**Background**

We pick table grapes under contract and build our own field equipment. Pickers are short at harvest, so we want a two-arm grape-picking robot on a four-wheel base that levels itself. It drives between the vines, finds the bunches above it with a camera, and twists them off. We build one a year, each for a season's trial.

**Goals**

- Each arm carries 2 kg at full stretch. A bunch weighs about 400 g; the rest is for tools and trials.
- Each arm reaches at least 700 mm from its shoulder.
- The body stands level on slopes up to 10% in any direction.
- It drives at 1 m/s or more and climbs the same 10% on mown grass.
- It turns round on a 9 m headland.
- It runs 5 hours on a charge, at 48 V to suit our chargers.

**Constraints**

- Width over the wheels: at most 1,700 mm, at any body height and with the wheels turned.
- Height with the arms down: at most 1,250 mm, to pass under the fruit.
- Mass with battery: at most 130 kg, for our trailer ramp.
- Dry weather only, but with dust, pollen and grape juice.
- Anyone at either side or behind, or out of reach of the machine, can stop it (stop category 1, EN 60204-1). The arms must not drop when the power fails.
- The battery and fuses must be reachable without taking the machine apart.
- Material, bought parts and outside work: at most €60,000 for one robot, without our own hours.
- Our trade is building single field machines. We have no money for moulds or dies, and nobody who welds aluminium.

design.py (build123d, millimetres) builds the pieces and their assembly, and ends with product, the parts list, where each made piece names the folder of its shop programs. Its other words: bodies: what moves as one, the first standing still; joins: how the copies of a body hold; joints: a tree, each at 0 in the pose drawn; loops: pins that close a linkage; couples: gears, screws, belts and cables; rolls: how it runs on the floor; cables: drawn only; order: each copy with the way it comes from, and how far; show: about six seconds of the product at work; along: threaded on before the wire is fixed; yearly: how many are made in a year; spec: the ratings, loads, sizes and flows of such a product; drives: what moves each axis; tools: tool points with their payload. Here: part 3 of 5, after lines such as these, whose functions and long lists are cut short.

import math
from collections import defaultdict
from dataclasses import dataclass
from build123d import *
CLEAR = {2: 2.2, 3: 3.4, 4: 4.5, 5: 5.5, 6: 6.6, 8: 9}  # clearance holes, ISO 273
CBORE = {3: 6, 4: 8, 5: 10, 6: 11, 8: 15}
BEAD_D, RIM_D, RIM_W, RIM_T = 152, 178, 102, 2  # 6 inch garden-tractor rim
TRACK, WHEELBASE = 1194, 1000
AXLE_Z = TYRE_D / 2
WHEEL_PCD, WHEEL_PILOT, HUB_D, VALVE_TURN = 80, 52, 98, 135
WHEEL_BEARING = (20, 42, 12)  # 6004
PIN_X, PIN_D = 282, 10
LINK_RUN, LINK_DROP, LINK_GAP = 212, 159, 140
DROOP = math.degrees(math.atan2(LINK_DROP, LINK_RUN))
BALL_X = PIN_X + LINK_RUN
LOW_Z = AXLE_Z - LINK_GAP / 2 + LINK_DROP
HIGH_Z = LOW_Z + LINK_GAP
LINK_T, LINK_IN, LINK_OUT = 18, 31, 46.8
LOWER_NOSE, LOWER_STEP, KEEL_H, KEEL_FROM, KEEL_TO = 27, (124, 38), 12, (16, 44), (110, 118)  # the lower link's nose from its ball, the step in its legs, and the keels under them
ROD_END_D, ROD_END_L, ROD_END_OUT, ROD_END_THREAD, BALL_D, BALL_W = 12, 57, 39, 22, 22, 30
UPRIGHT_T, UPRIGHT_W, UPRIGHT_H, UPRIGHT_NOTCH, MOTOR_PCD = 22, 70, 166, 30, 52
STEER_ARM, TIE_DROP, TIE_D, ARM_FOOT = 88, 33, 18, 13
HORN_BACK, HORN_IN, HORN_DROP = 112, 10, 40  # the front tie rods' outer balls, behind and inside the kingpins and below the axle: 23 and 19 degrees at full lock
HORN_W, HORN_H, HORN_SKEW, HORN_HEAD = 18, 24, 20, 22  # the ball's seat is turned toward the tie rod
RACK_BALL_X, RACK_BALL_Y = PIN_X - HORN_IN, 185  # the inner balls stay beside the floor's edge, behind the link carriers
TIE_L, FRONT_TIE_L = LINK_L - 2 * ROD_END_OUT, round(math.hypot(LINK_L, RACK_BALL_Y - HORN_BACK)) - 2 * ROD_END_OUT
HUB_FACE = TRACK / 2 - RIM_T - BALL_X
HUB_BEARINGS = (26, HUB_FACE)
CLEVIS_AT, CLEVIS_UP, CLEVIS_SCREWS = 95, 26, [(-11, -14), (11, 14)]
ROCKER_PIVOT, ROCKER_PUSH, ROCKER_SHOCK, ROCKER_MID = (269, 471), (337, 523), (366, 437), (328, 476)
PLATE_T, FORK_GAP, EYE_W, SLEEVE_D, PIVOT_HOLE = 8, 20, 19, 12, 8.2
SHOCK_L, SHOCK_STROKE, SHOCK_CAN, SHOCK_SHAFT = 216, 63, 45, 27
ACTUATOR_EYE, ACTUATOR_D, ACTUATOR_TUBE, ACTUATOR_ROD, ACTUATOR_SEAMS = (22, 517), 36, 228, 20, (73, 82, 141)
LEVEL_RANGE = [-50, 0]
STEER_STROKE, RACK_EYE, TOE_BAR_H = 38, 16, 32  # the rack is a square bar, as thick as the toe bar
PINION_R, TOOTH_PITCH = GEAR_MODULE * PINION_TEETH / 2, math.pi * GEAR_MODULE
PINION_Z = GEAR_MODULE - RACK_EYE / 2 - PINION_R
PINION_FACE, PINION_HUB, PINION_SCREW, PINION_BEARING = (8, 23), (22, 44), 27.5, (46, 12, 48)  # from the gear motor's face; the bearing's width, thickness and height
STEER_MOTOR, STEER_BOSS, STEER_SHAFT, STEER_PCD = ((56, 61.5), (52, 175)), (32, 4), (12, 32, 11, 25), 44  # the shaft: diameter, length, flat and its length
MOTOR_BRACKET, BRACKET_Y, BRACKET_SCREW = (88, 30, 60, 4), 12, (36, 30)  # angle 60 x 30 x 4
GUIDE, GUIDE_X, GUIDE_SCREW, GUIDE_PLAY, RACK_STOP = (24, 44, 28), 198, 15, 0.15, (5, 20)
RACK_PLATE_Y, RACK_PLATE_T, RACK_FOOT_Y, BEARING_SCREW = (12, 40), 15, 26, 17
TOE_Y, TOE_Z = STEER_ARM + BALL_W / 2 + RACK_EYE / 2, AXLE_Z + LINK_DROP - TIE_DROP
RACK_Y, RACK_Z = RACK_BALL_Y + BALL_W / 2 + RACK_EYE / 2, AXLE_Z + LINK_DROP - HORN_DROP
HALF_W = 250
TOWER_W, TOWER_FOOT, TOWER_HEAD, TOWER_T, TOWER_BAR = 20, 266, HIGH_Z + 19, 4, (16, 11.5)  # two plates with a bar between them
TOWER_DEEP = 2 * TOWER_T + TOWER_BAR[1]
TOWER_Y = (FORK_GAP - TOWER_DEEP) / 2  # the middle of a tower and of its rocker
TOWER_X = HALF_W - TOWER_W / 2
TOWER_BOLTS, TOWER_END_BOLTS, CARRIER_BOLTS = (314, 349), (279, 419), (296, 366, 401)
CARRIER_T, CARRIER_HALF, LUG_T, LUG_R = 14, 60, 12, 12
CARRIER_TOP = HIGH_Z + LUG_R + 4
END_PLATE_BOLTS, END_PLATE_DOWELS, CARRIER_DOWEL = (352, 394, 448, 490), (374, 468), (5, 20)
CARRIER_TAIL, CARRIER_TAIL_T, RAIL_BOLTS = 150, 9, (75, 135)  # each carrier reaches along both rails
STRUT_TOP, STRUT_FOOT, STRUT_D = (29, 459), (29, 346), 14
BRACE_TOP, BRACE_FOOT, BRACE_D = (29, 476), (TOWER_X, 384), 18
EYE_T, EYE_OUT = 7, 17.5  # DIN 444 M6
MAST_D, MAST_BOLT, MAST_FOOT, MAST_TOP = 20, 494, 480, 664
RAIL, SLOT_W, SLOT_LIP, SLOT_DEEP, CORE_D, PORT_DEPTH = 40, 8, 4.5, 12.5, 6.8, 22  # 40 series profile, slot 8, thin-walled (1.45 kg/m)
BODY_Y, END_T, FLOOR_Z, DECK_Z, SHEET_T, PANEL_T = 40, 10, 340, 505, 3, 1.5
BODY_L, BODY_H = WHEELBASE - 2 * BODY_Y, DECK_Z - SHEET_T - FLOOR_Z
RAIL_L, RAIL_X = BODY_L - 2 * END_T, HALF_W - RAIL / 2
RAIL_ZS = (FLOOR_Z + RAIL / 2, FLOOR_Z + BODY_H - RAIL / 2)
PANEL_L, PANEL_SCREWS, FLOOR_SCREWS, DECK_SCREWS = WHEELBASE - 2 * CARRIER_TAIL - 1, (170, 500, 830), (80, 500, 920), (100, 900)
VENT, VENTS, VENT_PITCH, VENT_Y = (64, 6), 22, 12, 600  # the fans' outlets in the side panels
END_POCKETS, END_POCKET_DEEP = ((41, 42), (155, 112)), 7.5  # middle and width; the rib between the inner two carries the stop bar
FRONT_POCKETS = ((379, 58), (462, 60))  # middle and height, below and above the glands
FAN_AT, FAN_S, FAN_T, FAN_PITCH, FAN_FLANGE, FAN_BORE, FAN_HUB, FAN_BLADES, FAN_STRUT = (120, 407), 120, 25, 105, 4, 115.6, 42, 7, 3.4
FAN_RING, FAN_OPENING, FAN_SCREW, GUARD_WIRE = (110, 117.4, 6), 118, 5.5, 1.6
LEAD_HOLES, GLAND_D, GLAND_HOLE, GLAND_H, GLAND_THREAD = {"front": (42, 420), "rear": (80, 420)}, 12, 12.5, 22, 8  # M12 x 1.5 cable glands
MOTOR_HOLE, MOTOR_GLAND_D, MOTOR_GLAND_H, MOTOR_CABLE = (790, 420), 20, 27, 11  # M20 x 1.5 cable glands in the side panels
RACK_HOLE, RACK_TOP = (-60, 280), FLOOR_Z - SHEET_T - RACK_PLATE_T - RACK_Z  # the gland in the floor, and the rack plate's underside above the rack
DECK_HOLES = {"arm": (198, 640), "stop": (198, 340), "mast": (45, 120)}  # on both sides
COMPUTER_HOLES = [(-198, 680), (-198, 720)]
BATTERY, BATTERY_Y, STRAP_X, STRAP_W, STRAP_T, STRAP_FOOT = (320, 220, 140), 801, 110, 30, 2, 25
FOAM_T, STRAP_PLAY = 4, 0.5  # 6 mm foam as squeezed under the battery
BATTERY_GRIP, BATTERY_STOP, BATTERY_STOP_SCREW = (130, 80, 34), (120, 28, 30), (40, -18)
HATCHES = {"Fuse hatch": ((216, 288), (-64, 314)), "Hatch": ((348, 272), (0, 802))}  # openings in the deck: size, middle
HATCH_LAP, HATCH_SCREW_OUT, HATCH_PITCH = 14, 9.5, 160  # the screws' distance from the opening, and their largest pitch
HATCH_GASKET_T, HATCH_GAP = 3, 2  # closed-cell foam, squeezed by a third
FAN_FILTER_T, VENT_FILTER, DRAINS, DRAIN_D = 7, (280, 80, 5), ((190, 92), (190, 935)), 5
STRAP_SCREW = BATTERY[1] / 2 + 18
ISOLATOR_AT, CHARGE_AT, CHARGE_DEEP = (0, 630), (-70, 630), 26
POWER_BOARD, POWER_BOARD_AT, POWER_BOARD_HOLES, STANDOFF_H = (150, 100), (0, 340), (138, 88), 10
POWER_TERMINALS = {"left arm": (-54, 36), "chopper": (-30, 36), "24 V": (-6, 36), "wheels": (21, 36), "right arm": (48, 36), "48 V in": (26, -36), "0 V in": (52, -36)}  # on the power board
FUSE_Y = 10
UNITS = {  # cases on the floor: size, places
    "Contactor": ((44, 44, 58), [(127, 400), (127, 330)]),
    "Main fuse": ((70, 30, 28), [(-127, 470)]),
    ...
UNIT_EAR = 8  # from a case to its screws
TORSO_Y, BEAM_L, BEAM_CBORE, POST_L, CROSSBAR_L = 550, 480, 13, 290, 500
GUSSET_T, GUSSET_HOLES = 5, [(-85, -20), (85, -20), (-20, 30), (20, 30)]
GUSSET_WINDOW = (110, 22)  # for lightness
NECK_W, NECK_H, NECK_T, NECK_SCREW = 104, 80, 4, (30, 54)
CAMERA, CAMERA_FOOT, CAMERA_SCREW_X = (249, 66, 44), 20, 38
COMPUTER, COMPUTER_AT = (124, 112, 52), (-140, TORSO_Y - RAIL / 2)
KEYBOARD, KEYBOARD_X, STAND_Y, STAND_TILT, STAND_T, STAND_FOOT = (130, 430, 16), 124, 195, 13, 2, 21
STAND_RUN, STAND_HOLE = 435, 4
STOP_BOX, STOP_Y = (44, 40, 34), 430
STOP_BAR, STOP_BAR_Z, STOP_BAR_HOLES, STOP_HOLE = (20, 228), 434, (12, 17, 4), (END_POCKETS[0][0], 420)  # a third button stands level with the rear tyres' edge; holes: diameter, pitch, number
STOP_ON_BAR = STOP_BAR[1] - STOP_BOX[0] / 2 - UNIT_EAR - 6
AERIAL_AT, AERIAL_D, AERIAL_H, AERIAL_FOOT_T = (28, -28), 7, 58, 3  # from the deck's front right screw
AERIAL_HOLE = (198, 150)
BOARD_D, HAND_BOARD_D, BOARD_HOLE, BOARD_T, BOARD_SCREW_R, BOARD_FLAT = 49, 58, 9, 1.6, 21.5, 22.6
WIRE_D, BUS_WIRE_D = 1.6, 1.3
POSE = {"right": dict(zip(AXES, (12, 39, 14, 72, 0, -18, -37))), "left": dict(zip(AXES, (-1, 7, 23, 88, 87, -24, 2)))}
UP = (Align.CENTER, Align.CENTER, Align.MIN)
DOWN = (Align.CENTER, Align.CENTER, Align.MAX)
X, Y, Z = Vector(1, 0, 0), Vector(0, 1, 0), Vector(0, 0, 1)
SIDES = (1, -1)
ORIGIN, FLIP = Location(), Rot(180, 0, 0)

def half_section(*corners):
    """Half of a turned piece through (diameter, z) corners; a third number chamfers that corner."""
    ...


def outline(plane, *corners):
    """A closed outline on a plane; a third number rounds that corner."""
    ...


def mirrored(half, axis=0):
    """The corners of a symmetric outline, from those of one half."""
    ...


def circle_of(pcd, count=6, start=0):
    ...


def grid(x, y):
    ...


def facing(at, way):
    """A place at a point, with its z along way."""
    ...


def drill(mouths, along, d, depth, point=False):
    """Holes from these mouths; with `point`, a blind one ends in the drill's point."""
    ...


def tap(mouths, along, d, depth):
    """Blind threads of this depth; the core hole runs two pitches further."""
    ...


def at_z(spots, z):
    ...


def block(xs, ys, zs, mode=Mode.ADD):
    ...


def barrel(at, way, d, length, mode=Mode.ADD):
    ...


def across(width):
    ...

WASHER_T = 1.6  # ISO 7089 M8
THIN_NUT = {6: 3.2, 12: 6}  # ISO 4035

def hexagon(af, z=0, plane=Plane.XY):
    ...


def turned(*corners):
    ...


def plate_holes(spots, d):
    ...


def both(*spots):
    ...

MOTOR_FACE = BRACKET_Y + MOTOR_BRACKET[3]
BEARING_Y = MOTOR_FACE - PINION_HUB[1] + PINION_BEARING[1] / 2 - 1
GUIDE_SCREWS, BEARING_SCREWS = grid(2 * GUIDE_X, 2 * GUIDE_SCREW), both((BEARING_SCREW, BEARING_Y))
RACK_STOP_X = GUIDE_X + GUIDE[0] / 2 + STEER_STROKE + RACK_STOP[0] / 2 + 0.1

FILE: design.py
# ---------------------------------------------------------------- body and torso

def profile_section(nx, ny):
    """A 40 series profile of nx by ny cells."""
    cells = [((i - (nx - 1) / 2) * RAIL, (j - (ny - 1) / 2) * RAIL) for i in range(nx) for j in range(ny)]
    top = RAIL / 2
    lip = [(SLOT_W / 2, top + 1), (SLOT_W / 2, top - SLOT_LIP), (7, top - SLOT_LIP), (7, top - 1.6)]
    slot = outline(Plane.XY, *mirrored([*lip, (10.2, top - 1.6), (10.2, top - 8.5), (6.2, top - SLOT_DEEP)]))
    void = outline(Plane.XY, *mirrored(mirrored([(8.3, 18.2), (8.3, 10.4), (13.2, 5.5)], 1)))
    with BuildSketch() as section:
        RectangleRounded(nx * RAIL, ny * RAIL, 3)
        for x, y in cells:
            for turn, (dx, dy) in ((0, (0, 1)), (90, (-1, 0)), (180, (0, -1)), (270, (1, 0))):
                inner = (x + dx * RAIL, y + dy * RAIL) in cells
                add(Pos(x + dx * top, y + dy * top) * Rot(0, 0, turn + 90) * void if inner else Pos(x, y) * Rot(0, 0, turn) * slot, mode=Mode.SUBTRACT)
        if nx == ny == 2:
            Rectangle(29, 29, mode=Mode.SUBTRACT)
        with Locations(*cells):
            Circle(CORE_D / 2, mode=Mode.SUBTRACT)
        with Locations(*grid(nx * RAIL - 10, ny * RAIL - 10)):
            Rectangle(7, 7, mode=Mode.SUBTRACT)
    return section.sketch


def make_rail():
    with BuildPart() as rail:
        extrude(profile_section(1, 1), RAIL_L)
        drill([(0, 0, 0)], Z, 8, PORT_DEPTH)
        drill([(0, 0, RAIL_L)], -Z, 8, PORT_DEPTH)
    return rail.part


def make_post():
    with BuildPart() as post:
        extrude(profile_section(2, 2), POST_L)
        drill(at_z(grid(RAIL, RAIL), 0), Z, 8, PORT_DEPTH)
        drill(at_z(grid(RAIL, RAIL), POST_L), -Z, 8, PORT_DEPTH)
    return post.part


def make_crossbar():
    """Lies along z, with its top at +y."""
    with BuildPart() as bar:
        extrude(profile_section(2, 2), CROSSBAR_L / 2, both=True)
        for s in SIDES:
            drill(at_z(grid(RAIL, RAIL), s * CROSSBAR_L / 2), Z * -s, 8, PORT_DEPTH)
        drill([(x, RAIL, z) for x, z in grid(RAIL, RAIL)], -Y, CLEAR[8], 2 * RAIL)
    return bar.part


def make_base_beam():
    """Lies along z, with its top at +y."""
    with BuildPart() as beam:
        extrude(profile_section(2, 1), BEAM_L / 2, both=True)
        drill([(x, -RAIL / 2, z) for x, z in grid(RAIL, RAIL)], Y, CBORE[8], BEAM_CBORE)
        drill([(x, RAIL / 2, z) for x, z in grid(RAIL, RAIL) + grid(RAIL, 2 * RAIL_X)], -Y, CLEAR[8], RAIL)
    return beam.part


def make_gusset():
    with BuildPart() as gusset:
        extrude(outline(Plane.XY, *mirrored([(105, -RAIL + 2, 3), (105, 4, 3), (RAIL, 48, 3)])), GUSSET_T)
        plate_holes(GUSSET_HOLES, CLEAR[8])
        with BuildSketch():
            with Locations((0, -RAIL / 2 + 4)):
                SlotOverall(*GUSSET_WINDOW)
        extrude(amount=GUSSET_T, mode=Mode.SUBTRACT)
    return gusset.part


def make_neck():
    """Square tube along x, standing on z = 0."""
    with BuildPart() as neck:
        with BuildSketch(Plane.YZ):
            with Locations((0, NECK_H / 2)):
                Rectangle(NECK_H, NECK_H)
                Rectangle(NECK_H - 2 * NECK_T, NECK_H - 2 * NECK_T, mode=Mode.SUBTRACT)
        extrude(amount=NECK_W / 2, both=True)
        drill(at_z(grid(RAIL, RAIL), 0), Z, CLEAR[8], NECK_T)
        drill(at_z(grid(RAIL, RAIL), NECK_H), -Z, CBORE[8], NECK_T)  # the post's screws pass
        drill([(s * CAMERA_SCREW_X, 0, NECK_H) for s in SIDES], -Z, CLEAR[6], NECK_T)
        drill([(x, -NECK_H / 2, z) for x, z in both(NECK_SCREW)], Y, 4, NECK_T)
    return neck.part


def make_camera():
    l, w, h = CAMERA
    mid = CAMERA_FOOT + h / 2
    with BuildPart() as camera:
        block(across(l), across(w), (CAMERA_FOOT, CAMERA_FOOT + h))
        chamfer(camera.edges(), 1.5)
        block(across(NECK_W), across(w), (0, 12))
        block(across(NECK_W - 8), across(w - 20), (12, CAMERA_FOOT))
        for x, d in ((-98, 24), (-48, 14), (108, 12)):
            drill([(x, -w / 2, mid)], Y, d, 1.5)
        block((-22, 26), (-w / 2, 1 - w / 2), (mid - 9, mid + 9), Mode.SUBTRACT)
        block(across(l), (-w / 2, 0.8 - w / 2), (CAMERA_FOOT + 7, CAMERA_FOOT + 8), Mode.SUBTRACT)  # seam under the face
        with Locations((0, 12, CAMERA_FOOT + h)):  # vents
            with GridLocations(12, 1, 19, 1):
                Box(4, 30, 3, mode=Mode.SUBTRACT)
        drill([(s * CAMERA_SCREW_X, 0, 0) for s in SIDES], Z, 6, 11)
    return camera.part


def end_plate_holes(end):
    d, length = CARRIER_DOWEL
    plate_holes(both(*[(RAIL_X, z) for z in RAIL_ZS]), CLEAR[8])
    plate_holes(both(LEAD_HOLES[end]), GLAND_D)
    for s in SIDES:
        tap([(s * HALF_W, z, END_T / 2) for z in END_PLATE_BOLTS], X * -s, 6, 13)
        drill([(s * HALF_W, z, END_T / 2) for z in END_PLATE_DOWELS], X * -s, d, length - CARRIER_TAIL_T + 1, point=True)


def make_end_plate():
    with BuildPart() as plate:
        block(across(2 * HALF_W), (FLOOR_Z, FLOOR_Z + BODY_H), (0, END_T))
        with BuildSketch():
            for x, width in END_POCKETS:
                with Locations(*both((x, FLOOR_Z + BODY_H / 2))):
                    RectangleRounded(width, BODY_H - 24, 12)
        extrude(amount=END_POCKET_DEEP, mode=Mode.SUBTRACT)
        end_plate_holes("rear")
        plate_holes([STOP_HOLE], GLAND_HOLE)
        plate_holes([(0, STOP_BAR_Z)], CLEAR[8])
    return plate.part


def make_front_end_plate():
    with BuildPart() as plate:
        block(across(2 * HALF_W), (FLOOR_Z, FLOOR_Z + BODY_H), (0, END_T))
        plate_holes(both(FAN_AT), FAN_OPENING)
        plate_holes(both(*[(FAN_AT[0] + x, FAN_AT[1] + z) for x, z in grid(FAN_PITCH, FAN_PITCH)]), FAN_SCREW + 0.3)
        with BuildSketch():
            for z, height in FRONT_POCKETS:
                with Locations((0, z)):
                    RectangleRounded(2 * FAN_AT[0] - FAN_S - 8, height, 12)
        extrude(amount=END_POCKET_DEEP, mode=Mode.SUBTRACT)
        end_plate_holes("front")
    return plate.part


def make_fan_frame():
    """The air leaves between the struts at z = 0; the inlet ring stands in the end plate's opening."""
    bore, od, high = FAN_RING
    with BuildPart() as frame:
        with BuildSketch(Plane.XY, Plane.XY.offset(FAN_T - FAN_FLANGE)):
            RectangleRounded(FAN_S, FAN_S, 6)
        extrude(amount=FAN_FLANGE)
        Cylinder(FAN_S / 2 - 0.2, FAN_T, align=UP)
        Hole(FAN_BORE / 2)
        revolve(half_section((bore, FAN_T), (od, FAN_T), (od, FAN_T + high, 0.5), (bore, FAN_T + high, 1)), Axis.Z)
        with BuildSketch():
            Circle(FAN_HUB / 2)
            for turn in (0, 90):
                Rectangle(FAN_BORE + 1, 4.4, rotation=turn)
        extrude(amount=FAN_STRUT)
        drill(at_z(grid(FAN_PITCH, FAN_PITCH), 0), Z, 4.3, FAN_T)
    return frame.part


def make_fan_rotor():  # flat blades
    low, high, tip = FAN_STRUT + 0.4, FAN_T - 0.5, FAN_BORE / 2 - 1.5
    with BuildPart() as rotor:
        with Locations(*[Rot(0, 0, 360 * k / FAN_BLADES) * Pos(FAN_HUB / 4, 0, (low + high) / 2) * Rot(40, 0, 0) for k in range(FAN_BLADES)]):
            Box(tip, 26, 1.3, align=(Align.MIN, Align.CENTER, Align.CENTER))
        barrel((0, 0, low), Z, FAN_HUB, high - low)
        barrel((0, 0, low), Z, 2 * tip, high - low, Mode.INTERSECT)
    return rotor.part

def make_fan_guard():  # square wire in one plane
    with BuildPart() as guard:
        with BuildSketch():
            for r in range(10, FAN_OPENING // 2, 9):
                add(Circle(r + GUARD_WIRE, mode=Mode.PRIVATE) - Circle(r, mode=Mode.PRIVATE))
            for s in SIDES:
                Rectangle(FAN_PITCH * math.sqrt(2), GUARD_WIRE, rotation=45 * s)
            with GridLocations(FAN_PITCH, FAN_PITCH, 2, 2):
                Circle(FAN_SCREW / 2 + 2.2)
                Circle(FAN_SCREW / 2 + 0.15, mode=Mode.SUBTRACT)
        extrude(amount=GUARD_WIRE)
    return guard.part


def make_fan_filter():  # frame, mat and snap-on lid as one
    with BuildPart() as pad:
        with BuildSketch():
            RectangleRounded(FAN_S, FAN_S, 6)
        extrude(amount=FAN_FILTER_T)
        Cylinder(FAN_BORE / 2, FAN_FILTER_T - VENT_FILTER[2], align=UP, mode=Mode.SUBTRACT)
        plate_holes(grid(FAN_PITCH, FAN_PITCH), FAN_SCREW + 0.3)
    return pad.part


def unit_screws(name):
    size, places = UNITS[name]
    return [(x + s * (size[0] / 2 + UNIT_EAR), y) for x, y in places for s in SIDES]


STRAP_SCREWS = [(x, BATTERY_Y + y) for x, y in grid(2 * STRAP_X, 2 * STRAP_SCREW)]
STANDOFFS = [(POWER_BOARD_AT[0] + x, POWER_BOARD_AT[1] + y) for x, y in grid(*POWER_BOARD_HOLES)]
STAND_SCREWS = [(s * 40, y) for s in SIDES for y in (10 - STAND_FOOT, STAND_RUN + STAND_FOOT - 10)]
DECK_GLANDS = [*both(*DECK_HOLES.values()), *COMPUTER_HOLES, AERIAL_HOLE]
BATTERY_STOPS = [Pos(s * (BATTERY[0] / 2 + STRAP_PLAY), BATTERY_Y, FLOOR_Z) * Rot(0, 0, 90 * s) for s in SIDES]
BATTERY_STOP_SCREWS = [tuple((stop * Pos(*spot)).position)[:2] for stop in BATTERY_STOPS for spot in both(BATTERY_STOP_SCREW)]
RACK_SCREWS = (RACK_Y + RACK_FOOT_Y, WHEELBASE - TOE_Y)  # of the steering rack and of the toe bar
STOP_SCREWS = [STOP_Y + s * (STOP_BOX[0] / 2 + UNIT_EAR) for s in SIDES]


def hatch_screws(name):
    """Evenly spaced along each side of the opening."""
    width, length = (side + 2 * HATCH_SCREW_OUT for side in HATCHES[name][0])
    nx, ny = math.ceil(width / HATCH_PITCH), math.ceil(length / HATCH_PITCH)
    return [(width * (i / nx - 0.5), length * (j / ny - 0.5)) for i in range(nx + 1) for j in range(ny + 1) if i in (0, nx) or j in (0, ny)]


def make_floor():
    with BuildPart() as floor:
        block(across(2 * HALF_W - 1), (BODY_Y, BODY_Y + BODY_L), (0, SHEET_T))
        fillet(floor.edges().filter_by(Axis.Z), 3)
        plate_holes(both(*[(RAIL_X, y) for y in FLOOR_SCREWS]), CLEAR[5])
        plate_holes(both(*[(RAIL_X, y) for y in RACK_SCREWS]), CLEAR[8])
        plate_holes([RACK_HOLE], GLAND_HOLE)
        plate_holes(both(*DRAINS), DRAIN_D)
        plate_holes(STRAP_SCREWS + BATTERY_STOP_SCREWS, CLEAR[5])
        plate_holes(STANDOFFS + [spot for name in UNITS for spot in unit_screws(name)], 3)
    return floor.part


def make_deck():
    with BuildPart() as deck:
        block(across(2 * HALF_W), (BODY_Y, BODY_Y + BODY_L), (0, SHEET_T))
        fillet(deck.edges().filter_by(Axis.Z), 3)
        plate_holes(both(*[(RAIL_X, y) for y in (*DECK_SCREWS, *STOP_SCREWS)]), CLEAR[5])
        plate_holes([(x, TORSO_Y + y) for x, y in grid(2 * RAIL_X, RAIL)], CLEAR[8])
        plate_holes(DECK_GLANDS, GLAND_HOLE)
        plate_holes([(KEYBOARD_X + x, STAND_Y + y) for x, y in STAND_SCREWS], 3)
        plate_holes([ISOLATOR_AT, CHARGE_AT], 22.5)
        for name, (size, middle) in HATCHES.items():
            plate_holes([(middle[0] + x, middle[1] + y) for x, y in hatch_screws(name)], 3)
            with BuildSketch():
                with Locations(middle):
                    RectangleRounded(*size, 8)
            extrude(amount=SHEET_T, mode=Mode.SUBTRACT)
    return deck.part


def hatch_sheet(name):
    width, length = HATCHES[name][0]
    with BuildPart() as hatch:
        with BuildSketch():
            RectangleRounded(width + 2 * HATCH_LAP, length + 2 * HATCH_LAP, 4)
        extrude(amount=PANEL_T)
        plate_holes(hatch_screws(name), 3.6)
    return hatch.part


def make_hatch():
    return hatch_sheet("Hatch")


def make_fuse_hatch():
    """Lifts straight off between the keyboard stand and the computer."""
    return hatch_sheet("Fuse hatch")


def make_hatch_gasket(name):
    width, length = HATCHES[name][0]
    with BuildPart() as gasket:
        with BuildSketch():
            RectangleRounded(width + 2 * HATCH_LAP, length + 2 * HATCH_LAP, 4)
            RectangleRounded(width, length, 8, mode=Mode.SUBTRACT)
        extrude(amount=HATCH_GASKET_T)
        plate_holes(hatch_screws(name), 3.6)
    return gasket.part


def make_vent_filter():
    with BuildPart() as mat:
        Box(*VENT_FILTER, align=UP)
    return mat.part


def make_side_panel():
    with BuildPart() as panel:
        block(((WHEELBASE - PANEL_L) / 2, (WHEELBASE + PANEL_L) / 2), (FLOOR_Z, FLOOR_Z + BODY_H), (0, PANEL_T))
        fillet(panel.edges().filter_by(Axis.Z), 3)
        plate_holes([(y, z) for y in PANEL_SCREWS for z in RAIL_ZS], CLEAR[5])
        plate_holes([MOTOR_HOLE], MOTOR_GLAND_D + 0.5)
        with BuildSketch():
            with Locations((VENT_Y, FLOOR_Z + BODY_H / 2)):
                with GridLocations(VENT_PITCH, 1, VENTS, 1):
                    SlotOverall(*VENT, rotation=90)
        extrude(amount=PANEL_T, mode=Mode.SUBTRACT)
    return panel.part


def folded(corners, t, width):
    """A strip of sheet whose underside runs through these (y, z) corners, bent at an inside radius of t."""
    spots = [Vector(*c) for c in corners]
    ways = [(b - a).normalized() for a, b in zip(spots, spots[1:])]
    under, over = [], []
    for spot, a, b in zip(spots, [ways[0], *ways], [*ways, ways[-1]]):
        lifted = spot + Z.cross(a + b) * (t / (1 + a.dot(b)))
        turn = a.cross(b).Z
        radii = [(), ()] if abs(turn) < 1e-6 else [(2 * t,), (t,)] if turn > 0 else [(t,), (2 * t,)]
        under.append((spot.X, spot.Y, *radii[0]))
        over.append((lifted.X, lifted.Y, *radii[1]))
    extrude(outline(Plane.YZ, *under, *reversed(over)), width / 2, both=True)


STRAP_PATH = mirrored([(-BATTERY[1] / 2 - STRAP_FOOT, 0), (-BATTERY[1] / 2 - STRAP_PLAY, 0), (-BATTERY[1] / 2 - STRAP_PLAY, FOAM_T + BATTERY[2])])
BATTERY_STOP_PATH = [(-BATTERY_STOP[1], 0), (0, 0), (0, BATTERY_STOP[2])]
STAND_PATH = [(-STAND_FOOT, 0), (0, 0), (STAND_RUN, STAND_RUN * math.tan(math.radians(STAND_TILT))), (STAND_RUN, 0), (STAND_RUN + STAND_FOOT, 0)]


def make_battery_strap():
    with BuildPart() as strap:
        folded(STRAP_PATH, STRAP_T, STRAP_W)
        drill([(0, s * STRAP_SCREW, 0) for s in SIDES], Z, CLEAR[6], STRAP_T)
    return strap.part


def make_battery_stop():
    with BuildPart() as stop:
        folded(BATTERY_STOP_PATH, STRAP_T, BATTERY_STOP[0])
        drill(at_z(both(BATTERY_STOP_SCREW), 0), Z, CLEAR[5], STRAP_T)
    return stop.part


def make_keyboard_stand():
    with BuildPart() as stand:
        folded(STAND_PATH, STAND_T, KEYBOARD[0] - 10)
        drill(at_z(STAND_SCREWS, 0), Z, STAND_HOLE, STAND_T)
    return stand.part


def make_keyboard():
    w, l, h = KEYBOARD
    with BuildPart() as keyboard:
        with BuildSketch():
            RectangleRounded(w, l, 6)
        extrude(amount=h)
        with Locations((0, 0, h)):
            with GridLocations(19.5, 19, 6, 21):
                Box(15, 16, 6, align=UP)
    return keyboard.part


def make_battery():
    l, w, h = BATTERY
    with BuildPart() as battery:
        Box(l, w, h, align=UP)
        fillet(battery.edges().filter_by(Axis.X), 5)
        for s in SIDES:  # terminals
            barrel((s * 40, -w / 2, h - 40), -Y, 14, 12)
        block(across(BATTERY_GRIP[0]), across(BATTERY_GRIP[1]), (h - BATTERY_GRIP[2], h), Mode.SUBTRACT)
        block(across(BATTERY_GRIP[0]), across(22), (h - 10, h))  # handle
    return battery.part


def make_foam_strip():
    with BuildPart() as strip:
        Box(STRAP_W, BATTERY[1] - 20, FOAM_T, align=UP)
    return strip.part


def cased_unit(size, screw, fins=0):
    """A bought case with a screw ear at each end."""
    l, w, h = size
    with BuildPart() as unit:
        Box(l, w, h, align=UP)
        fillet(unit.edges().filter_by(Axis.Z), min(l, w) / 8)
        Box(l + 2 * UNIT_EAR + 12, 18, 3, align=UP)
        drill([(s * (l / 2 + UNIT_EAR), 0, 0) for s in SIDES], Z, CLEAR[screw], 3)
        if fins:
            with Locations((0, 0, h)):
                with GridLocations(0.75 * l / fins, 1, fins, 1):
                    Box(0.4 * l / fins, 0.7 * w, 6, mode=Mode.SUBTRACT)
    return unit.part


def make_unit(name):
    return cased_unit(UNITS[name][0], 3, fins=7 * (name.startswith("Converter") or name.endswith(("drive", "chopper"))))


def make_computer():
    return cased_unit(COMPUTER, 5, fins=10)


def make_stop_box():
    return cased_unit(STOP_BOX, 5)


def make_stop_button():
    return turned((0, 0), (24, 0), (24, 14), (40, 16), (40, 24), (30, 29), (0, 31))


def make_stop_bar():
    """Runs back along y from the end plate, between the struts and under the centre plates."""
    (side, length), (d, pitch, count) = STOP_BAR, STOP_BAR_HOLES
    with BuildPart() as bar:
        block(across(side), (0, length), across(side))
        tap([(0, 0, 0)], Y, 8, 18)
        drill([(0, STOP_ON_BAR + y - STOP_Y, side / 2) for y in STOP_SCREWS], -Z, 5, side)
        drill([(-side / 2, pitch * (k + 2), 0) for k in range(count)], X, d, side)
    return bar.part


def make_aerial():
    with BuildPart() as aerial:
        with BuildSketch():
            SlotCenterPoint(Vector(AERIAL_AT) / 2, AERIAL_AT, 16)
        extrude(amount=AERIAL_FOOT_T)
        plate_holes([(0, 0)], CLEAR[5])
        barrel(AERIAL_AT, Z, 2 * AERIAL_D, 14)
        barrel(AERIAL_AT, Z, AERIAL_D, AERIAL_H)
        fillet(aerial.edges().group_by(Axis.Z)[-1], 2)
    return aerial.part


def make_isolator():
    with BuildPart() as switch:
        revolve(half_section((0, -45), (20, -45), (20, -16), (22, -16), (22, 0), (44, 0), (44, 10, 3), (0, 10)), Axis.Z)
        block(across(44), across(9), (10, 24))
    return switch.part


def make_charge_socket():
    """With its cap on."""
    return turned((0, -CHARGE_DEEP), (19, -CHARGE_DEEP), (19, -16), (22, -16), (22, 0), (30, 0), (30, 3), (26, 3), (26, 14, 1.5), (0, 14))


def make_standoff():
    with BuildPart() as standoff:
        extrude(hexagon(5.5), STANDOFF_H)
        Cylinder(1.5, 5, align=DOWN)
        drill([(0, 0, STANDOFF_H)], -Z, 3, 8)
    return standoff.part


def make_power_board():
    with BuildPart() as board:
        with BuildSketch():
            Rectangle(*POWER_BOARD)
        extrude(amount=BOARD_T)
        plate_holes(grid(*POWER_BOARD_HOLES), 3.2)
        plate_holes([(x, FUSE_Y) for x, y in POWER_TERMINALS.values() if y > FUSE_Y], 2.4)  # pegs of the fuse holders
        plate_holes([(x + s * 8, y + 2.3) for name, (x, y) in POWER_TERMINALS.items() if "arm" in name for s in SIDES], 3)  # pegs of the arms' sockets
    return board.part


# ---------------------------------------------------------------- putting it together

places, bodies = defaultdict(list), defaultdict(list, chassis=[])
order, joins, joints, loops, couples, drives, tools, wheels, cables = [], [], [], [], [], [], [], [], []
STAND_UP = Rot(90, 0, 0)  # a flat piece's y becomes z, and its thickness runs toward -y


def point(frame, at=(0, 0, 0)):
    return [round(v, 4) for v in (frame * Pos(*at)).position]


def heading(frame, way):
    return [round(v, 6) for v in (frame * Pos(*way)).position - frame.position]


def put(steps, piece, where, body="chassis", way=Z, travel=120):
    """Sets copies of a piece in their places; each comes along `way`, in its own coordinates. Gives their names."""
    names, ways = [], defaultdict(list)
    for place in where if isinstance(where, list) else [where]:
        places[piece].append(place)
        names.append(f"{piece}-{len(places[piece])}")
        ways[tuple(heading(place, way))].append(names[-1])
    bodies[body] += names
    steps += [{"put": group, "from": list(source), "travel": travel} for source, group in ways.items()]
    return names if isinstance(where, list) else names[0]


def put_unit(steps, parts, way=Z, travel=120):
    """The parts of one bought unit, (piece, place, body) each, go in together, the way the first does."""
    names = [put([], *part) for part in parts]
    steps.append({"put": names, "from": heading(parts[0][1], way), "travel": travel})
    return names


def put_group(steps, name, bench, source, travel=150):
    order.append({"group": name, "steps": bench})
    steps.append({"put": ["@" + name], "from": source, "travel": travel})


# Screws, clutch nuts, eye bolts and rod ends without a lock nut get thread locker, and the clamped faces of the reducers retaining compound; neither is listed as a join
def screw(steps, kind, d, length, where, body="chassis", sunk=0):
    return put(steps, f"{kind} M{d}x{length}", where, body, travel=length + sunk + 5)


def heads(frame, spots, way):
    return [frame * facing(spot, way) for spot in spots]


def bolt(steps, d, length, frame, head, nut, body="chassis", sunk=0):
    """A cap screw along the frame's y from `head`, and its lock nut at `nut`."""
    way = Y if head > nut else -Y
    screw(steps, "Cap screw", d, length, frame * facing(Y * head, way), body)
    put(steps, f"Lock nut M{d}", frame * facing(Y * nut, -way), body, travel=length - abs(head - nut) + sunk + 1)


def spring_pin(steps, where, body, *gripped):
    pin = put(steps, "Spring pin", where, body)
    joins.extend([pin, piece, "press"] for piece in gripped)


def dowels(steps, d, length, where, body, holder, way=Z):
    joins.extend([pin, holder, "press"] for pin in put(steps, f"Dowel {d}x{length}", where, body, way, length + 5))


def joint(name, kind, on, moves, frame, axis, **more):
    joints.append({"name": name, "type": kind, "on": on, "moves": moves, "at": point(frame), "axis": heading(frame, axis), **more})


def loop(a, b, frame, axis=Y, **more):
    loops.append({"between": [a, b], "at": point(frame), "axis": heading(frame, axis), **more})


def spot(xz, y=0):
    return Pos(xz[0], y, xz[1])


def aim(a, b, y=0):
    """A place at a, in a bulkhead's x and z, with its z toward b."""
    return spot(a, y) * Rot(0, math.degrees(math.atan2(b[0] - a[0], b[1] - a[1])), 0)


# A cable of several cores is drawn as one, and without its plug or lug
def cable(d, finish, *corners):
    """A cable through corners (body, frame, point), each rounded to three diameters or more where its legs leave room."""
    spots = [Vector(point(frame, at)) for _, frame, at in corners]
    legs = [b - a for a, b in zip(spots, spots[1:])]
    rounded = lambda v: [round(c, 4) for c in v]
    wants = [0, *[3.2 * d * math.tan(math.radians(a.get_angle(b)) / 2) + 0.2 for a, b in zip(legs, legs[1:])], 0]
    through = [[corners[0][0], rounded(spots[0]), rounded(legs[0].normalized())]]
    for k in range(1, len(legs)):
        room = min(0.98 * legs[k - 1].length / (wants[k - 1] + wants[k]), 0.98 * legs[k].length / (wants[k] + wants[k + 1]), 1 if d <= WIRE_D else 8)
        for leg, s in ((legs[k - 1], -1), (legs[k], 1)):
            through.append([corners[k][0], rounded(spots[k] + leg.normalized() * (s * room * wants[k])), rounded(leg.normalized())])
    cables.append({"d": d, "finish": finish, "through": [*through, [corners[-1][0], rounded(spots[-1]), rounded(legs[-1].normalized())]]})


def via(body, frame, *spots):
    return [(body, frame, at) for at in spots]


def fixed(*spots):
    return via("chassis", ORIGIN, *spots)


AXLES = {"front": ORIGIN, "rear": Pos(0, WHEELBASE) * Rot(0, 0, 180)}
TORSO, RACK_PLACE = Pos(0, TORSO_Y), Pos(0, RACK_Y, RACK_Z)
STOP_BAR_PLACE = Pos(0, WHEELBASE - BODY_Y, STOP_BAR_Z)
REAR_STOP = STOP_BAR_PLACE * Pos(0, STOP_ON_BAR, STOP_BAR[0] / 2)
CLEVIS_PIN = tuple(point(spot((PIN_X, LOW_Z)) * Rot(0, DROOP, 0), (CLEVIS_AT, 0, CLEVIS_UP))[::2])


def slot_nuts(steps, d, spots, out, along, travel):
    """Nuts under these spots on a profile's face, slid in along the slot."""
    put(steps, f"Slot nut M{d}", [Plane(Vector(s) - out * SLOT_LIP, along, out).location for s in spots], way=X, travel=travel)


def glands(steps, where, wall):
    put(steps, "Cable gland", where)
    put(steps, "Gland nut", [place * Pos(0, 0, -wall) * FLIP for place in where])


def build_body():
    top, under = FLOOR_Z + BODY_H, FLOOR_Z - SHEET_T
    on_floor = both(*[(RAIL_X, y) for y in FLOOR_SCREWS])
    on_sides = [*RAIL_BOLTS, *PANEL_SCREWS, *[WHEELBASE - y for y in reversed(RAIL_BOLTS)]]
    for end, axle in AXLES.items():
        plate = put(order, "Front end plate" if end == "front" else "End plate", axle * Pos(0, BODY_Y + END_T) * STAND_UP)
        if end == "front":
            put(order, "Rail", [Pos(x, BODY_Y + END_T, z) * Rot(-90, 0, 0) for x, z in both(*[(RAIL_X, z) for z in RAIL_ZS])])
            for y in sorted(FLOOR_SCREWS + RACK_SCREWS):
                slot_nuts(order, 8 if y in RACK_SCREWS else 5, at_z(both((RAIL_X, y)), FLOOR_Z), -Z, Y, WHEELBASE)
            slot_nuts(order, 5, at_z(both(*[(RAIL_X, y) for y in (DECK_SCREWS[0], *STOP_SCREWS)]), top), Z, Y, WHEELBASE)
            slot_nuts(order, 8, [(x, TORSO_Y + y, top) for x, y in grid(2 * RAIL_X, RAIL)], Z, Y, WHEELBASE)
            slot_nuts(order, 5, at_z(both((RAIL_X, DECK_SCREWS[1])), top), Z, Y, WHEELBASE)
            for s in SIDES:
                for y in on_sides:
                    slot_nuts(order, 5 if y in PANEL_SCREWS else 8, [(s * HALF_W, y, z) for z in RAIL_ZS], X * s, Y, WHEELBASE)
        screw(order, "Button screw", 8, 25, heads(axle, [(x, BODY_Y, z) for x, z in both(*[(RAIL_X, z) for z in RAIL_ZS])], -Y))
        put(order, "Cable gland", heads(axle, [(x, BODY_Y + END_T, z) for x, z in both(LEAD_HOLES[end])], Y))
        if end == "rear":
            glands(order, [axle * facing((STOP_HOLE[0], BODY_Y, STOP_HOLE[1]), -Y)], END_T - END_POCKET_DEEP)
            put(order, "Stop bar", STOP_BAR_PLACE, way=Y)
            screw(order, "Cap screw", 8, 25, axle * facing((0, BODY_Y + END_T, STOP_BAR_Z), Y))
        sunk = HALF_W + CARRIER_TAIL_T - CARRIER_DOWEL[1]
        dowels(order, *CARRIER_DOWEL, [axle * facing((s * sunk, BODY_Y + END_T / 2, z), X * s) for s in SIDES for z in END_PLATE_DOWELS], "chassis", plate)
    for side, s in zip(POSE, SIDES):
        fan, outside = Pos(s * FAN_AT[0], BODY_Y + END_T + FAN_T, FAN_AT[1]) * STAND_UP, FAN_T + END_T
        put_unit(order, [("Fan frame", fan, "chassis"), ("Fan rotor", fan, f"{side} fan")], -Z)
        joint(f"{side} fan", "hinge", "chassis", f"{side} fan", fan * Pos(0, 0, FAN_STRUT), Z)
        put(order, "Fan guard", fan * Pos(0, 0, outside))
        put(order, "Tapping screw 5.5x22", heads(fan, at_z(grid(FAN_PITCH, FAN_PITCH), outside + GUARD_WIRE), Z))
        put(order, "Fan filter", fan * FLIP, travel=20)
        put(order, "Tapping screw 5.5x16", heads(fan, at_z(grid(FAN_PITCH, FAN_PITCH)[::3], -FAN_FILTER_T), -Z), travel=20)
    put(order, "Floor", Pos(0, 0, under), way=-Z)
    screw(order, "Button screw", 5, 12, heads(ORIGIN, at_z(on_floor, under), -Z))
    glands(order, [Pos(*RACK_HOLE, FLOOR_Z)], SHEET_T)

    put(order, "Toe bar", AXLES["rear"] * Pos(0, TOE_Y, TOE_Z), way=-Z)
    screw(order, "Cap screw", 8, 45, heads(ORIGIN, at_z(both((RAIL_X, RACK_SCREWS[1])), under - TOE_BAR_H), -Z))
    put(order, "Battery stop", BATTERY_STOPS, travel=200)
    screw(order, "Button screw", 5, 12, heads(ORIGIN, at_z(BATTERY_STOP_SCREWS, FLOOR_Z + STRAP_T), Z))
    put(order, "Lock nut M5", heads(ORIGIN, at_z(BATTERY_STOP_SCREWS, under), -Z))

    for name, (_, spots) in UNITS.items():
        put(order, name, [Pos(x, y, FLOOR_Z) for x, y in spots], travel=200)
        screw(order, "Button screw", 3, 6, heads(ORIGIN, at_z(unit_screws(name), FLOOR_Z + 3), Z))
    put(order, "Standoff", heads(ORIGIN, at_z(STANDOFFS, FLOOR_Z), Z))
    put(order, "Power board", Pos(*POWER_BOARD_AT, FLOOR_Z + STANDOFF_H), travel=200)
    screw(order, "Cap screw", 3, 8, heads(ORIGIN, at_z(STANDOFFS, FLOOR_Z + STANDOFF_H + BOARD_T), Z))


def fit_stop(seat):
    box = seat * Rot(0, 0, 90)
    put_unit(order, [("Stop box", box, "chassis"), ("Stop button", box * Pos(0, 0, STOP_BOX[2]), "chassis")])
    screw(order, "Button screw", 5, 16, heads(seat, [(0, y - STOP_Y, 3) for y in STOP_SCREWS], Z))


def close_body():
    for s in SIDES:
        bench, inner = [], s * HALF_W - PANEL_T * (s < 0)
        panel = put(bench, "Side panel", Plane.YZ.offset(inner).location)
        mat = put(bench, "Vent filter", Plane((s * HALF_W, VENT_Y, FLOOR_Z + BODY_H / 2), Y, X * -s).location)
        joins.append([mat, panel, "glue"])  # hook-and-loop tape round its edge
        put(bench, "Motor gland", facing((s * (HALF_W + PANEL_T), *MOTOR_HOLE), X * s))
        put(bench, "Motor gland nut", facing((s * HALF_W, *MOTOR_HOLE), X * -s))
        put_group(order, f"{'right' if s > 0 else 'left'} panel", bench, [s, 0, 0])
        screw(order, "Button screw", 5, 12, heads(ORIGIN, [(s * (HALF_W + PANEL_T), y, z) for y in PANEL_SCREWS for z in RAIL_ZS], X * s))
    bench = []
    put(bench, "Deck", Pos(0, 0, DECK_Z - SHEET_T))
    glands(bench, [Pos(x, y, DECK_Z) for x, y in DECK_GLANDS], SHEET_T)
    put(bench, "Isolator", Pos(*ISOLATOR_AT, DECK_Z))
    put(bench, "Isolator nut", Pos(*ISOLATOR_AT, DECK_Z - SHEET_T) * FLIP)
    put(bench, "Charge socket", Pos(*CHARGE_AT, DECK_Z))
    put(bench, "Charge socket nut", Pos(*CHARGE_AT, DECK_Z - SHEET_T) * FLIP)
    put_group(order, "deck", bench, [0, 0, 1])
    under_aerial, *on_deck = at_z(both(*[(RAIL_X, y) for y in DECK_SCREWS]), DECK_Z)
    screw(order, "Button screw", 5, 12, heads(ORIGIN, on_deck, Z))
    put(order, "Aerial", Pos(under_aerial))
    screw(order, "Button screw", 5, 16, Pos(under_aerial) * Pos(0, 0, AERIAL_FOOT_T))
    for s in SIDES:
        fit_stop(Pos(s * RAIL_X, STOP_Y, DECK_Z))
    straps = [Pos(s * STRAP_X, BATTERY_Y, FLOOR_Z) for s in SIDES]
    joins.extend([strip, "Floor-1", "glue"] for strip in put(order, "Foam strip", straps, travel=200))
    put(order, "Battery", Pos(0, BATTERY_Y, FLOOR_Z + FOAM_T), travel=200)  # through its hatch
    put(order, "Battery strap", straps, travel=200)
    screw(order, "Button screw", 5, 12, heads(ORIGIN, at_z(STRAP_SCREWS, FLOOR_Z + STRAP_T), Z))
    put(order, "Lock nut M5", heads(ORIGIN, at_z(STRAP_SCREWS, FLOOR_Z - SHEET_T), -Z))


def fit_hatches():
    for name, (_, middle) in HATCHES.items():
        lid = Pos(*middle, DECK_Z + HATCH_GAP)
        put(order, f"{name} gasket", Pos(*middle, DECK_Z))
        put(order, name, lid)
        screw(order, "Button screw", 3, 8, heads(lid, at_z(hatch_screws(name), PANEL_T), Z))


def corner_name(end, s):
    return f"{end} {'right' if (s > 0) == (end == 'front') else 'left'}"


def build_bulkhead(end, axle):
    """The red truss with its towers and actuators, screwed to the link carriers."""
    bench, half, back = [], FORK_GAP / 2, FORK_GAP / 2 + PLATE_T
    put(bench, "Cross member", axle * Pos(0, back) * STAND_UP)
    for s in SIDES:
        mirror_x = lambda xz: (s * xz[0], xz[1])
        layer = lambda y, t: axle * Pos(0, y - t / 2) * Rot(0, 0, 90 - 90 * s) * Pos(0, t / 2) * STAND_UP  # its back at y
        tower, front = [], half - TOWER_DEEP
        put(tower, "Tower bar", layer(half - TOWER_T, TOWER_BAR[1]))
        for y, way in ((half, -Z * s), (front + TOWER_T, Z * s)):
            plate = put(tower, "Tower plate", layer(y, TOWER_T), way=way)
            joins.append([put(tower, "Rocker bush", layer(y, TOWER_T) * Pos(*ROCKER_PIVOT), way=way), plate, "press"])
        for z in TOWER_END_BOLTS:
            bolt(tower, 6, 30, axle * spot((s * TOWER_X, z)), front, half)
        put_group(bench, f"{corner_name(end, s)} tower", tower, heading(axle, -Y))
        for z in TOWER_BOLTS:
            bolt(bench, 6, 35, axle * spot((s * TOWER_X, z)), front, back)
        for piece, top, foot, y in (("Strut", STRUT_TOP, STRUT_FOOT, half - EYE_T / 2), ("Brace", BRACE_TOP, BRACE_FOOT, back + EYE_T / 2)):
            rod, a, b = [], mirror_x(top), mirror_x(foot)
            put(rod, piece, axle * aim(a, b, y) * Pos(0, 0, EYE_OUT))
            for at in (axle * aim(a, b, y), axle * aim(b, a, y)):
                locked = []
                eye_bolt = put(locked, "Eye bolt", at)
                put(locked, "Thin nut M6", at * Pos(0, 0, EYE_OUT - THIN_NUT[6]))
                put_group(rod, eye_bolt.lower().replace("-", " "), locked, heading(at, -Z), 30)
            put_group(bench, f"{corner_name(end, s)} {piece.lower()}", rod, heading(axle, Y if y > half else -Y))
        bolt(bench, 6, 25, axle * spot(mirror_x(STRUT_FOOT)), half - EYE_T, back)
        bolt(bench, 6, 45, axle * spot(mirror_x(BRACE_FOOT)), front, back + EYE_T)
    put(bench, "Centre plate", axle * Pos(0, back) * STAND_UP, way=Y)
    for s in SIDES:
        name, frame = corner_name(end, s), axle * Rot(0, 0, 90 - 90 * s)
        put(bench, "Short spacer", axle * spot((s * STRUT_TOP[0], STRUT_TOP[1]), half - EYE_T) * STAND_UP)
        put(bench, "Long spacer", axle * spot((s * BRACE_TOP[0], BRACE_TOP[1]), half) * STAND_UP)
        put(bench, "Pivot sleeve", axle * spot((s * ACTUATOR_EYE[0], ACTUATOR_EYE[1]), half) * STAND_UP)
        foot, tip = frame * aim(ACTUATOR_EYE, ROCKER_PUSH), frame * aim(ROCKER_PUSH, ACTUATOR_EYE)
        actuator = put_unit(bench, [("Actuator body", foot, f"{name} actuator"), ("Actuator rod", tip, f"{name} actuator rod")], Y * -s)
        for tie in put(bench, "Cable tie", [foot * Pos(0, 0, z) for z in (154, ACTUATOR_TUBE - 5)], f"{name} actuator", travel=190):
            joins.append([tie, actuator[0], "tie"])  # drawn tight by its ratchet
        joint(f"{name} actuator eye", "hinge", "chassis", f"{name} actuator", foot, Y)
        joint(f"{name} level", "slide", f"{name} actuator", f"{name} actuator rod", foot * Pos(0, 0, ACTUATOR_TUBE - 40), Z, range=LEVEL_RANGE)
        drives.append({"joint": f"{name} level", "by": actuator, "rated": 3000, "peak": 3600, "speed": 3, "brake": True})
    if end == "front":
        put(bench, "Mast", axle, way=-Y)
    put(bench, "Centre plate", axle * Pos(0, -half) * STAND_UP)
    for xz, d, length, nut in ((STRUT_TOP, 6, 45, back), (BRACE_TOP, 6, 50, back + EYE_T), (ACTUATOR_EYE, 8, 50, back), *[((0, MAST_BOLT), 8, 50, back)] * (end == "front")):
        for at in both(xz):
            bolt(bench, d, length, axle * spot(at), -back, nut)
    put_group(order, f"{end} bulkhead", bench, heading(axle, -Y), STOP_BAR[1] + 20)
    for s in SIDES:
        frame, face = axle * Rot(0, 0, 90 - 90 * s), HALF_W + CARRIER_T
        screw(order, "Button screw", 6, 30, heads(frame, [(face, s * TOWER_Y, z) for z in CARRIER_BOLTS], X))


def fit_carriers(axle):
    for s in SIDES:
        frame = axle * Rot(0, 0, 90 - 90 * s)
        put(order, "Link carrier" if s > 0 else "Opposite link carrier", frame, way=X)
        for z in END_PLATE_BOLTS:
            thick, length = (CARRIER_T, 25) if z < CARRIER_TOP else (CARRIER_TAIL_T, 20)
            screw(order, "Button screw", 6, length, frame * facing((HALF_W + thick, s * (BODY_Y + END_T / 2), z), X))
        screw(order, "Button screw", 8, 20, heads(frame, [(HALF_W + CARRIER_TAIL_T, s * y, z) for y in RAIL_BOLTS for z in RAIL_ZS], X))


def rod_end(steps, stud, ball, body, ball_body, out=ROD_END_OUT):
    """Screws a rod end into a link or a tie rod, whose face is `out` from the ball; it has a jam nut where there is room for one."""
    bench = []
    name = put_unit(bench, [("Rod end", stud, body), ("Rod end ball", ball, ball_body)])[0]
    if out > LOWER_NOSE:
        put(bench, f"Thin nut M{ROD_END_D}", stud * Pos(0, 0, out - ROD_END_D / 2), body)
    put_group(steps, name.lower().replace("-", " "), bench, heading(stud, -Z), 40)

def build_corner(end, axle, s):
    """s is the side, and also the way along the corner's own y that leads to the robot's middle."""
    name, frame, half = corner_name(end, s), axle * Rot(0, 0, 90 - 90 * s), FORK_GAP / 2
    lower, upper, upright, tie, rocker, can, shaft, wheel = (f"{name} {b}" for b in ("lower link", "upper link", "upright", "tie rod", "rocker", "shock can", "shock shaft", "wheel"))
    for piece, body, z, nose in (("Lower link", lower, LOW_Z, LOWER_NOSE), ("Upper link", upper, HIGH_Z, ROD_END_OUT)):
        bench, pin, ball = [], (PIN_X, z), (BALL_X, z - LINK_DROP)
        at = frame * spot(pin) * Rot(0, DROOP, 0)
        link = put(bench, piece, at, body)
        for bush in put(bench, "Link bush", [at * facing(Y * (k * LINK_OUT), Y * -k) for k in SIDES], body, -Z):
            joins.append([bush, link, "press"])
        rod_end(bench, frame * aim(ball, pin), frame * spot(ball), body, upright, nose)
        if body == lower:
            put(bench, "Shock clevis", at * Pos(CLEVIS_AT, 0, LINK_T / 2), body)
            screw(bench, "Cap screw", 5, 25, heads(at, [(CLEVIS_AT + x, y, -LINK_T / 2) for x, y in CLEVIS_SCREWS], -Z), body)
        put_group(order, body, bench, heading(frame, X))
        put(order, "Link pin", frame * spot(pin) * facing(Y * (-s * CARRIER_HALF), Y * -s), travel=150)
        put(order, "Lock nut M8", frame * spot(pin) * facing(Y * (s * CARRIER_HALF), Y * s), travel=15)
        joint(body, "hinge", "chassis", body, frame * spot(pin), Y)

    centre = frame * spot((BALL_X, AXLE_Z)) * Rot(90 - 90 * s, 0, 0)
    spindle, bench, t = centre * Rot(0, 90, 0), [], UPRIGHT_T / 2
    put(bench, "Upright", centre, upright)
    arm = axle * spot((s * BALL_X, AXLE_Z))
    put(bench, "Steering arm" if end == "rear" else f"{'Right' if s > 0 else 'Left'} steering arm", arm, upright, Y)
    screw(bench, "Cap screw", 8, 25, arm * facing((0, UPRIGHT_W / 2 + ARM_FOOT, TIE_DROP), Y), upright)
    if end == "front":
        screw(bench, "Cap screw", 8, 25, arm * facing((0, UPRIGHT_W / 2 + ARM_FOOT, -TIE_DROP), Y), upright)
        put(bench, "Stub axle", spindle, upright)
        put(bench, "Lock nut M16", spindle * Pos(0, 0, -t) * FLIP, upright)
        press = []
        hub = put(press, "Front hub", spindle, wheel)
        for z, way in zip(HUB_BEARINGS, (-Z, Z)):
            rings = put_unit(press, [("Wheel bearing outer", spindle * Pos(0, 0, z), wheel), ("Wheel bearing inner", spindle * Pos(0, 0, z), upright)], way)
            joins.append([rings[0], hub, "press"])
            if z == HUB_BEARINGS[0]:
                put(press, "Bearing spacer", spindle * Pos(0, 0, z + WHEEL_BEARING[2]), upright)
        put_group(bench, f"{name} hub", press, heading(spindle, Z))
        put(bench, "Lock nut M16", spindle * Pos(0, 0, HUB_BEARINGS[1] + WHEEL_BEARING[2]), upright)
    else:
        motor = put_unit(bench, [("Wheel motor", spindle, upright), ("Wheel motor flange", spindle, wheel)])
        screw(bench, "Cap screw", 6, 25, heads(centre, [(7 - t, y, z) for y, z in circle_of(MOTOR_PCD)], -X), upright)
        drives.append({"joint": wheel, "by": motor, "rated": 35, "peak": 80, "speed": 450, "brake": True})
    put_group(order, upright, bench, heading(frame, X))
    screw(order, "Cap screw", 8, 70, heads(centre, [(0, UPRIGHT_W / 2, k * LINK_GAP / 2) for k in SIDES], Y), upright)
    joint(upright, "ball", lower, upright, frame * spot((BALL_X, LOW_Z - LINK_DROP)), Z)
    loop(upper, upright, frame * spot((BALL_X, HIGH_Z - LINK_DROP)), type="ball")

    low, high = frame * aim(CLEVIS_PIN, ROCKER_SHOCK), frame * aim(ROCKER_SHOCK, CLEVIS_PIN)
    sleeve, swung = lambda place, xz: place * spot(xz) * facing(Y * (s * half), Y * -s), frame * Pos(0, s * TOWER_Y)
    bench, sag = [], SHOCK_L - math.dist(CLEVIS_PIN, ROCKER_SHOCK)
    shock = put_unit(bench, [("Shock can", high, can), ("Shock shaft", low, shaft)])
    put(bench, "Pivot sleeve", sleeve(frame, CLEVIS_PIN), lower)
    put(bench, "Pivot sleeve", sleeve(swung, ROCKER_SHOCK), rocker)
    put_group(order, f"{name} shock", bench, heading(frame, Vector(0.1, 0, 1).normalized()), 320)
    bolt(order, 8, 50, frame * spot(CLEVIS_PIN), -s * (half + PLATE_T), s * (half + PLATE_T), lower, 2 * LINK_OUT)
    put(order, "Pivot sleeve", [sleeve(swung, ROCKER_PIVOT), sleeve(swung, ROCKER_PUSH)], rocker)
    put(order, "Long spacer", sleeve(swung, ROCKER_MID), rocker)
    for y, outward in ((-half, Z), (half + PLATE_T, -Z)):
        put(order, "Rocker plate", swung * Pos(0, y) * STAND_UP, rocker, (Y + outward * 0.05).normalized())
    for xz in (ROCKER_PIVOT, ROCKER_PUSH, ROCKER_SHOCK):
        bolt(order, 8, 50, swung * spot(xz), -s * (half + PLATE_T), s * (half + PLATE_T), rocker)
    bolt(order, 6, 45, swung * spot(ROCKER_MID), -s * (half + PLATE_T), s * (half + PLATE_T), rocker)
    joint(rocker, "hinge", "chassis", rocker, frame * spot(ROCKER_PIVOT), Y)
    loop(f"{name} actuator rod", rocker, frame * spot(ROCKER_PUSH))
    joint(f"{name} shock eye", "hinge", rocker, can, high, Y)
    joint(f"{name} shock", "slide", can, shaft, high * Pos(0, 0, 100), -Z, range=[-round(sag, 1), round(SHOCK_STROKE - sag, 1)], holds_by=shock)  # rides on its air
    loop(shaft, lower, low)

    middle = spindle * Pos(0, 0, HUB_FACE + RIM_T)
    tyre = put_unit(order, [("Rim", middle, wheel), ("Tyre", middle * Rot(0, 90 - 90 * s * (1 if end == "front" else -1), 0), wheel)], travel=200)[1]
    screw(order, "Hexagon bolt", 8, 16, heads(middle, at_z(circle_of(WHEEL_PCD, 4), RIM_T), Z), wheel)
    joint(wheel, "hinge", upright, wheel, Pos(*point(spindle, (0, 0, HUB_FACE - 25))), X)
    wheels.append([wheel, tyre])


def build_tie_rod(steps, end, s):
    """A tie rod, screwed to the rack or the toe bar. Gives the place of its outer screw."""
    name, frame, bench = corner_name(end, s), AXLES[end] * Rot(0, 0, 90 - 90 * s), []
    tie, upright = f"{name} tie rod", f"{name} upright"
    if end == "front":
        piece, length, anchor, skew = "Front tie rod", FRONT_TIE_L, "rack", Rot(0, 0, -s * HORN_SKEW)
        inner, outer = Vector(RACK_BALL_X, s * RACK_BALL_Y, RACK_Z), Vector(BALL_X - HORN_IN, s * HORN_BACK, AXLE_Z - HORN_DROP)
    else:
        piece, length, anchor, skew = "Tie rod", TIE_L, "chassis", ORIGIN
        inner, outer = Vector(PIN_X, s * STEER_ARM, TOE_Z), Vector(BALL_X, s * STEER_ARM, AXLE_Z - TIE_DROP)
    toward = lambda a, b: frame * Plane(a, Y.cross(b - a), b - a).location
    out, ball = ((outer - inner).length - length) / 2, frame * Pos(outer) * skew
    put(bench, piece, toward(inner, outer) * Pos(0, 0, out), tie)
    rod_end(bench, toward(inner, outer), frame * Pos(inner), tie, anchor, out)
    rod_end(bench, toward(outer, inner), ball, tie, upright, out)
    put_group(steps, tie, bench, [0, 0, -1])
    screw(steps, "Cap screw", 8, 45, frame * facing(inner - Y * (s * BALL_W / 2), Y * -s), anchor)
    joint(tie, "ball", anchor, tie, toward(inner, outer), Z)
    loop(tie, upright, ball, type="ball")
    return ball * facing(Y * (s * BALL_W / 2), Y * s)


def fit_steering():
    """The steering gear is built on its plate, and goes in from below with its tie rods on."""
    bench, rack, drive, at = [], [], [], RACK_PLACE
    put(bench, "Rack plate", at * Pos(0, 0, RACK_TOP))
    bar = put(rack, "Rack bar", at, "rack")
    for s in SIDES:
        put(rack, "Rack guide", at * Pos(s * GUIDE_X), way=X * s)
    dowels(rack, *RACK_STOP, heads(at, [(s * RACK_STOP_X, -RACK_EYE / 2, 0) for s in SIDES], Y), "rack", bar)
    put_group(bench, "rack", rack, [0, 0, -1])
    screw(bench, "Cap screw", 5, 35, heads(at, at_z(GUIDE_SCREWS, RACK_TOP - GUIDE[2]), -Z))
    face = at * Pos(0, MOTOR_FACE, PINION_Z) * STAND_UP
    motor = put_unit(drive, [("Steering motor", face, "chassis"), ("Steering shaft", face, "pinion")])
    put(drive, "Motor bracket", at * Pos(0, BRACKET_Y, RACK_TOP) * Rot(0, 180, 0), way=-Y)
    screw(drive, "Button screw", 5, 12, heads(face, at_z(circle_of(STEER_PCD, 4, 45), MOTOR_BRACKET[3]), Z))
    pinion = put(drive, "Pinion", face, "pinion")
    screw(drive, "Set screw", 4, 6, face * facing((0, STEER_SHAFT[0] / 2 - STEER_SHAFT[2] - 6, PINION_SCREW), -Y), "pinion")
    put_group(bench, "steering drive", drive, [0, 0, -1])
    screw(bench, "Button screw", 5, 12, heads(at, at_z(both(BRACKET_SCREW), RACK_TOP - MOTOR_BRACKET[3]), -Z))
    put(bench, "Pinion bearing", at * Pos(0, BEARING_Y), way=-Y)
    screw(bench, "Cap screw", 5, 55, heads(at, at_z(BEARING_SCREWS, RACK_TOP - PINION_BEARING[2]), -Z))
    joint("steering", "slide", "chassis", "rack", at * Pos(GUIDE_X), X, range=[-STEER_STROKE, STEER_STROKE])
    joint("pinion", "hinge", "chassis", "pinion", face, -Z)
    couples.append({"follows": "pinion", "drive": "steering", "ratio": round(math.degrees(1 / PINION_R), 4), "between": [pinion, bar]})
    drives.append({"joint": "steering", "by": motor, "rated": 700, "peak": 1400, "speed": 42})
    balls = [build_tie_rod(bench, "front", s) for s in SIDES]
    put_group(order, "steering", bench, [0, 0, -1])
    feet = heads(ORIGIN, at_z(both((RAIL_X, RACK_SCREWS[0])), RACK_Z + RACK_TOP), -Z)
    put(order, "Washer", feet)
    screw(order, "Button screw", 8, 30, [foot * Pos(0, 0, WASHER_T) for foot in feet])
    for s, ball in zip(SIDES, balls):
        screw(order, "Cap screw", 8, 45, ball, f"{corner_name('front', s)} upright")
        screw(order, "Cap screw", 8, 80, build_tie_rod(order, "rear", s), f"{corner_name('rear', s)} upright")
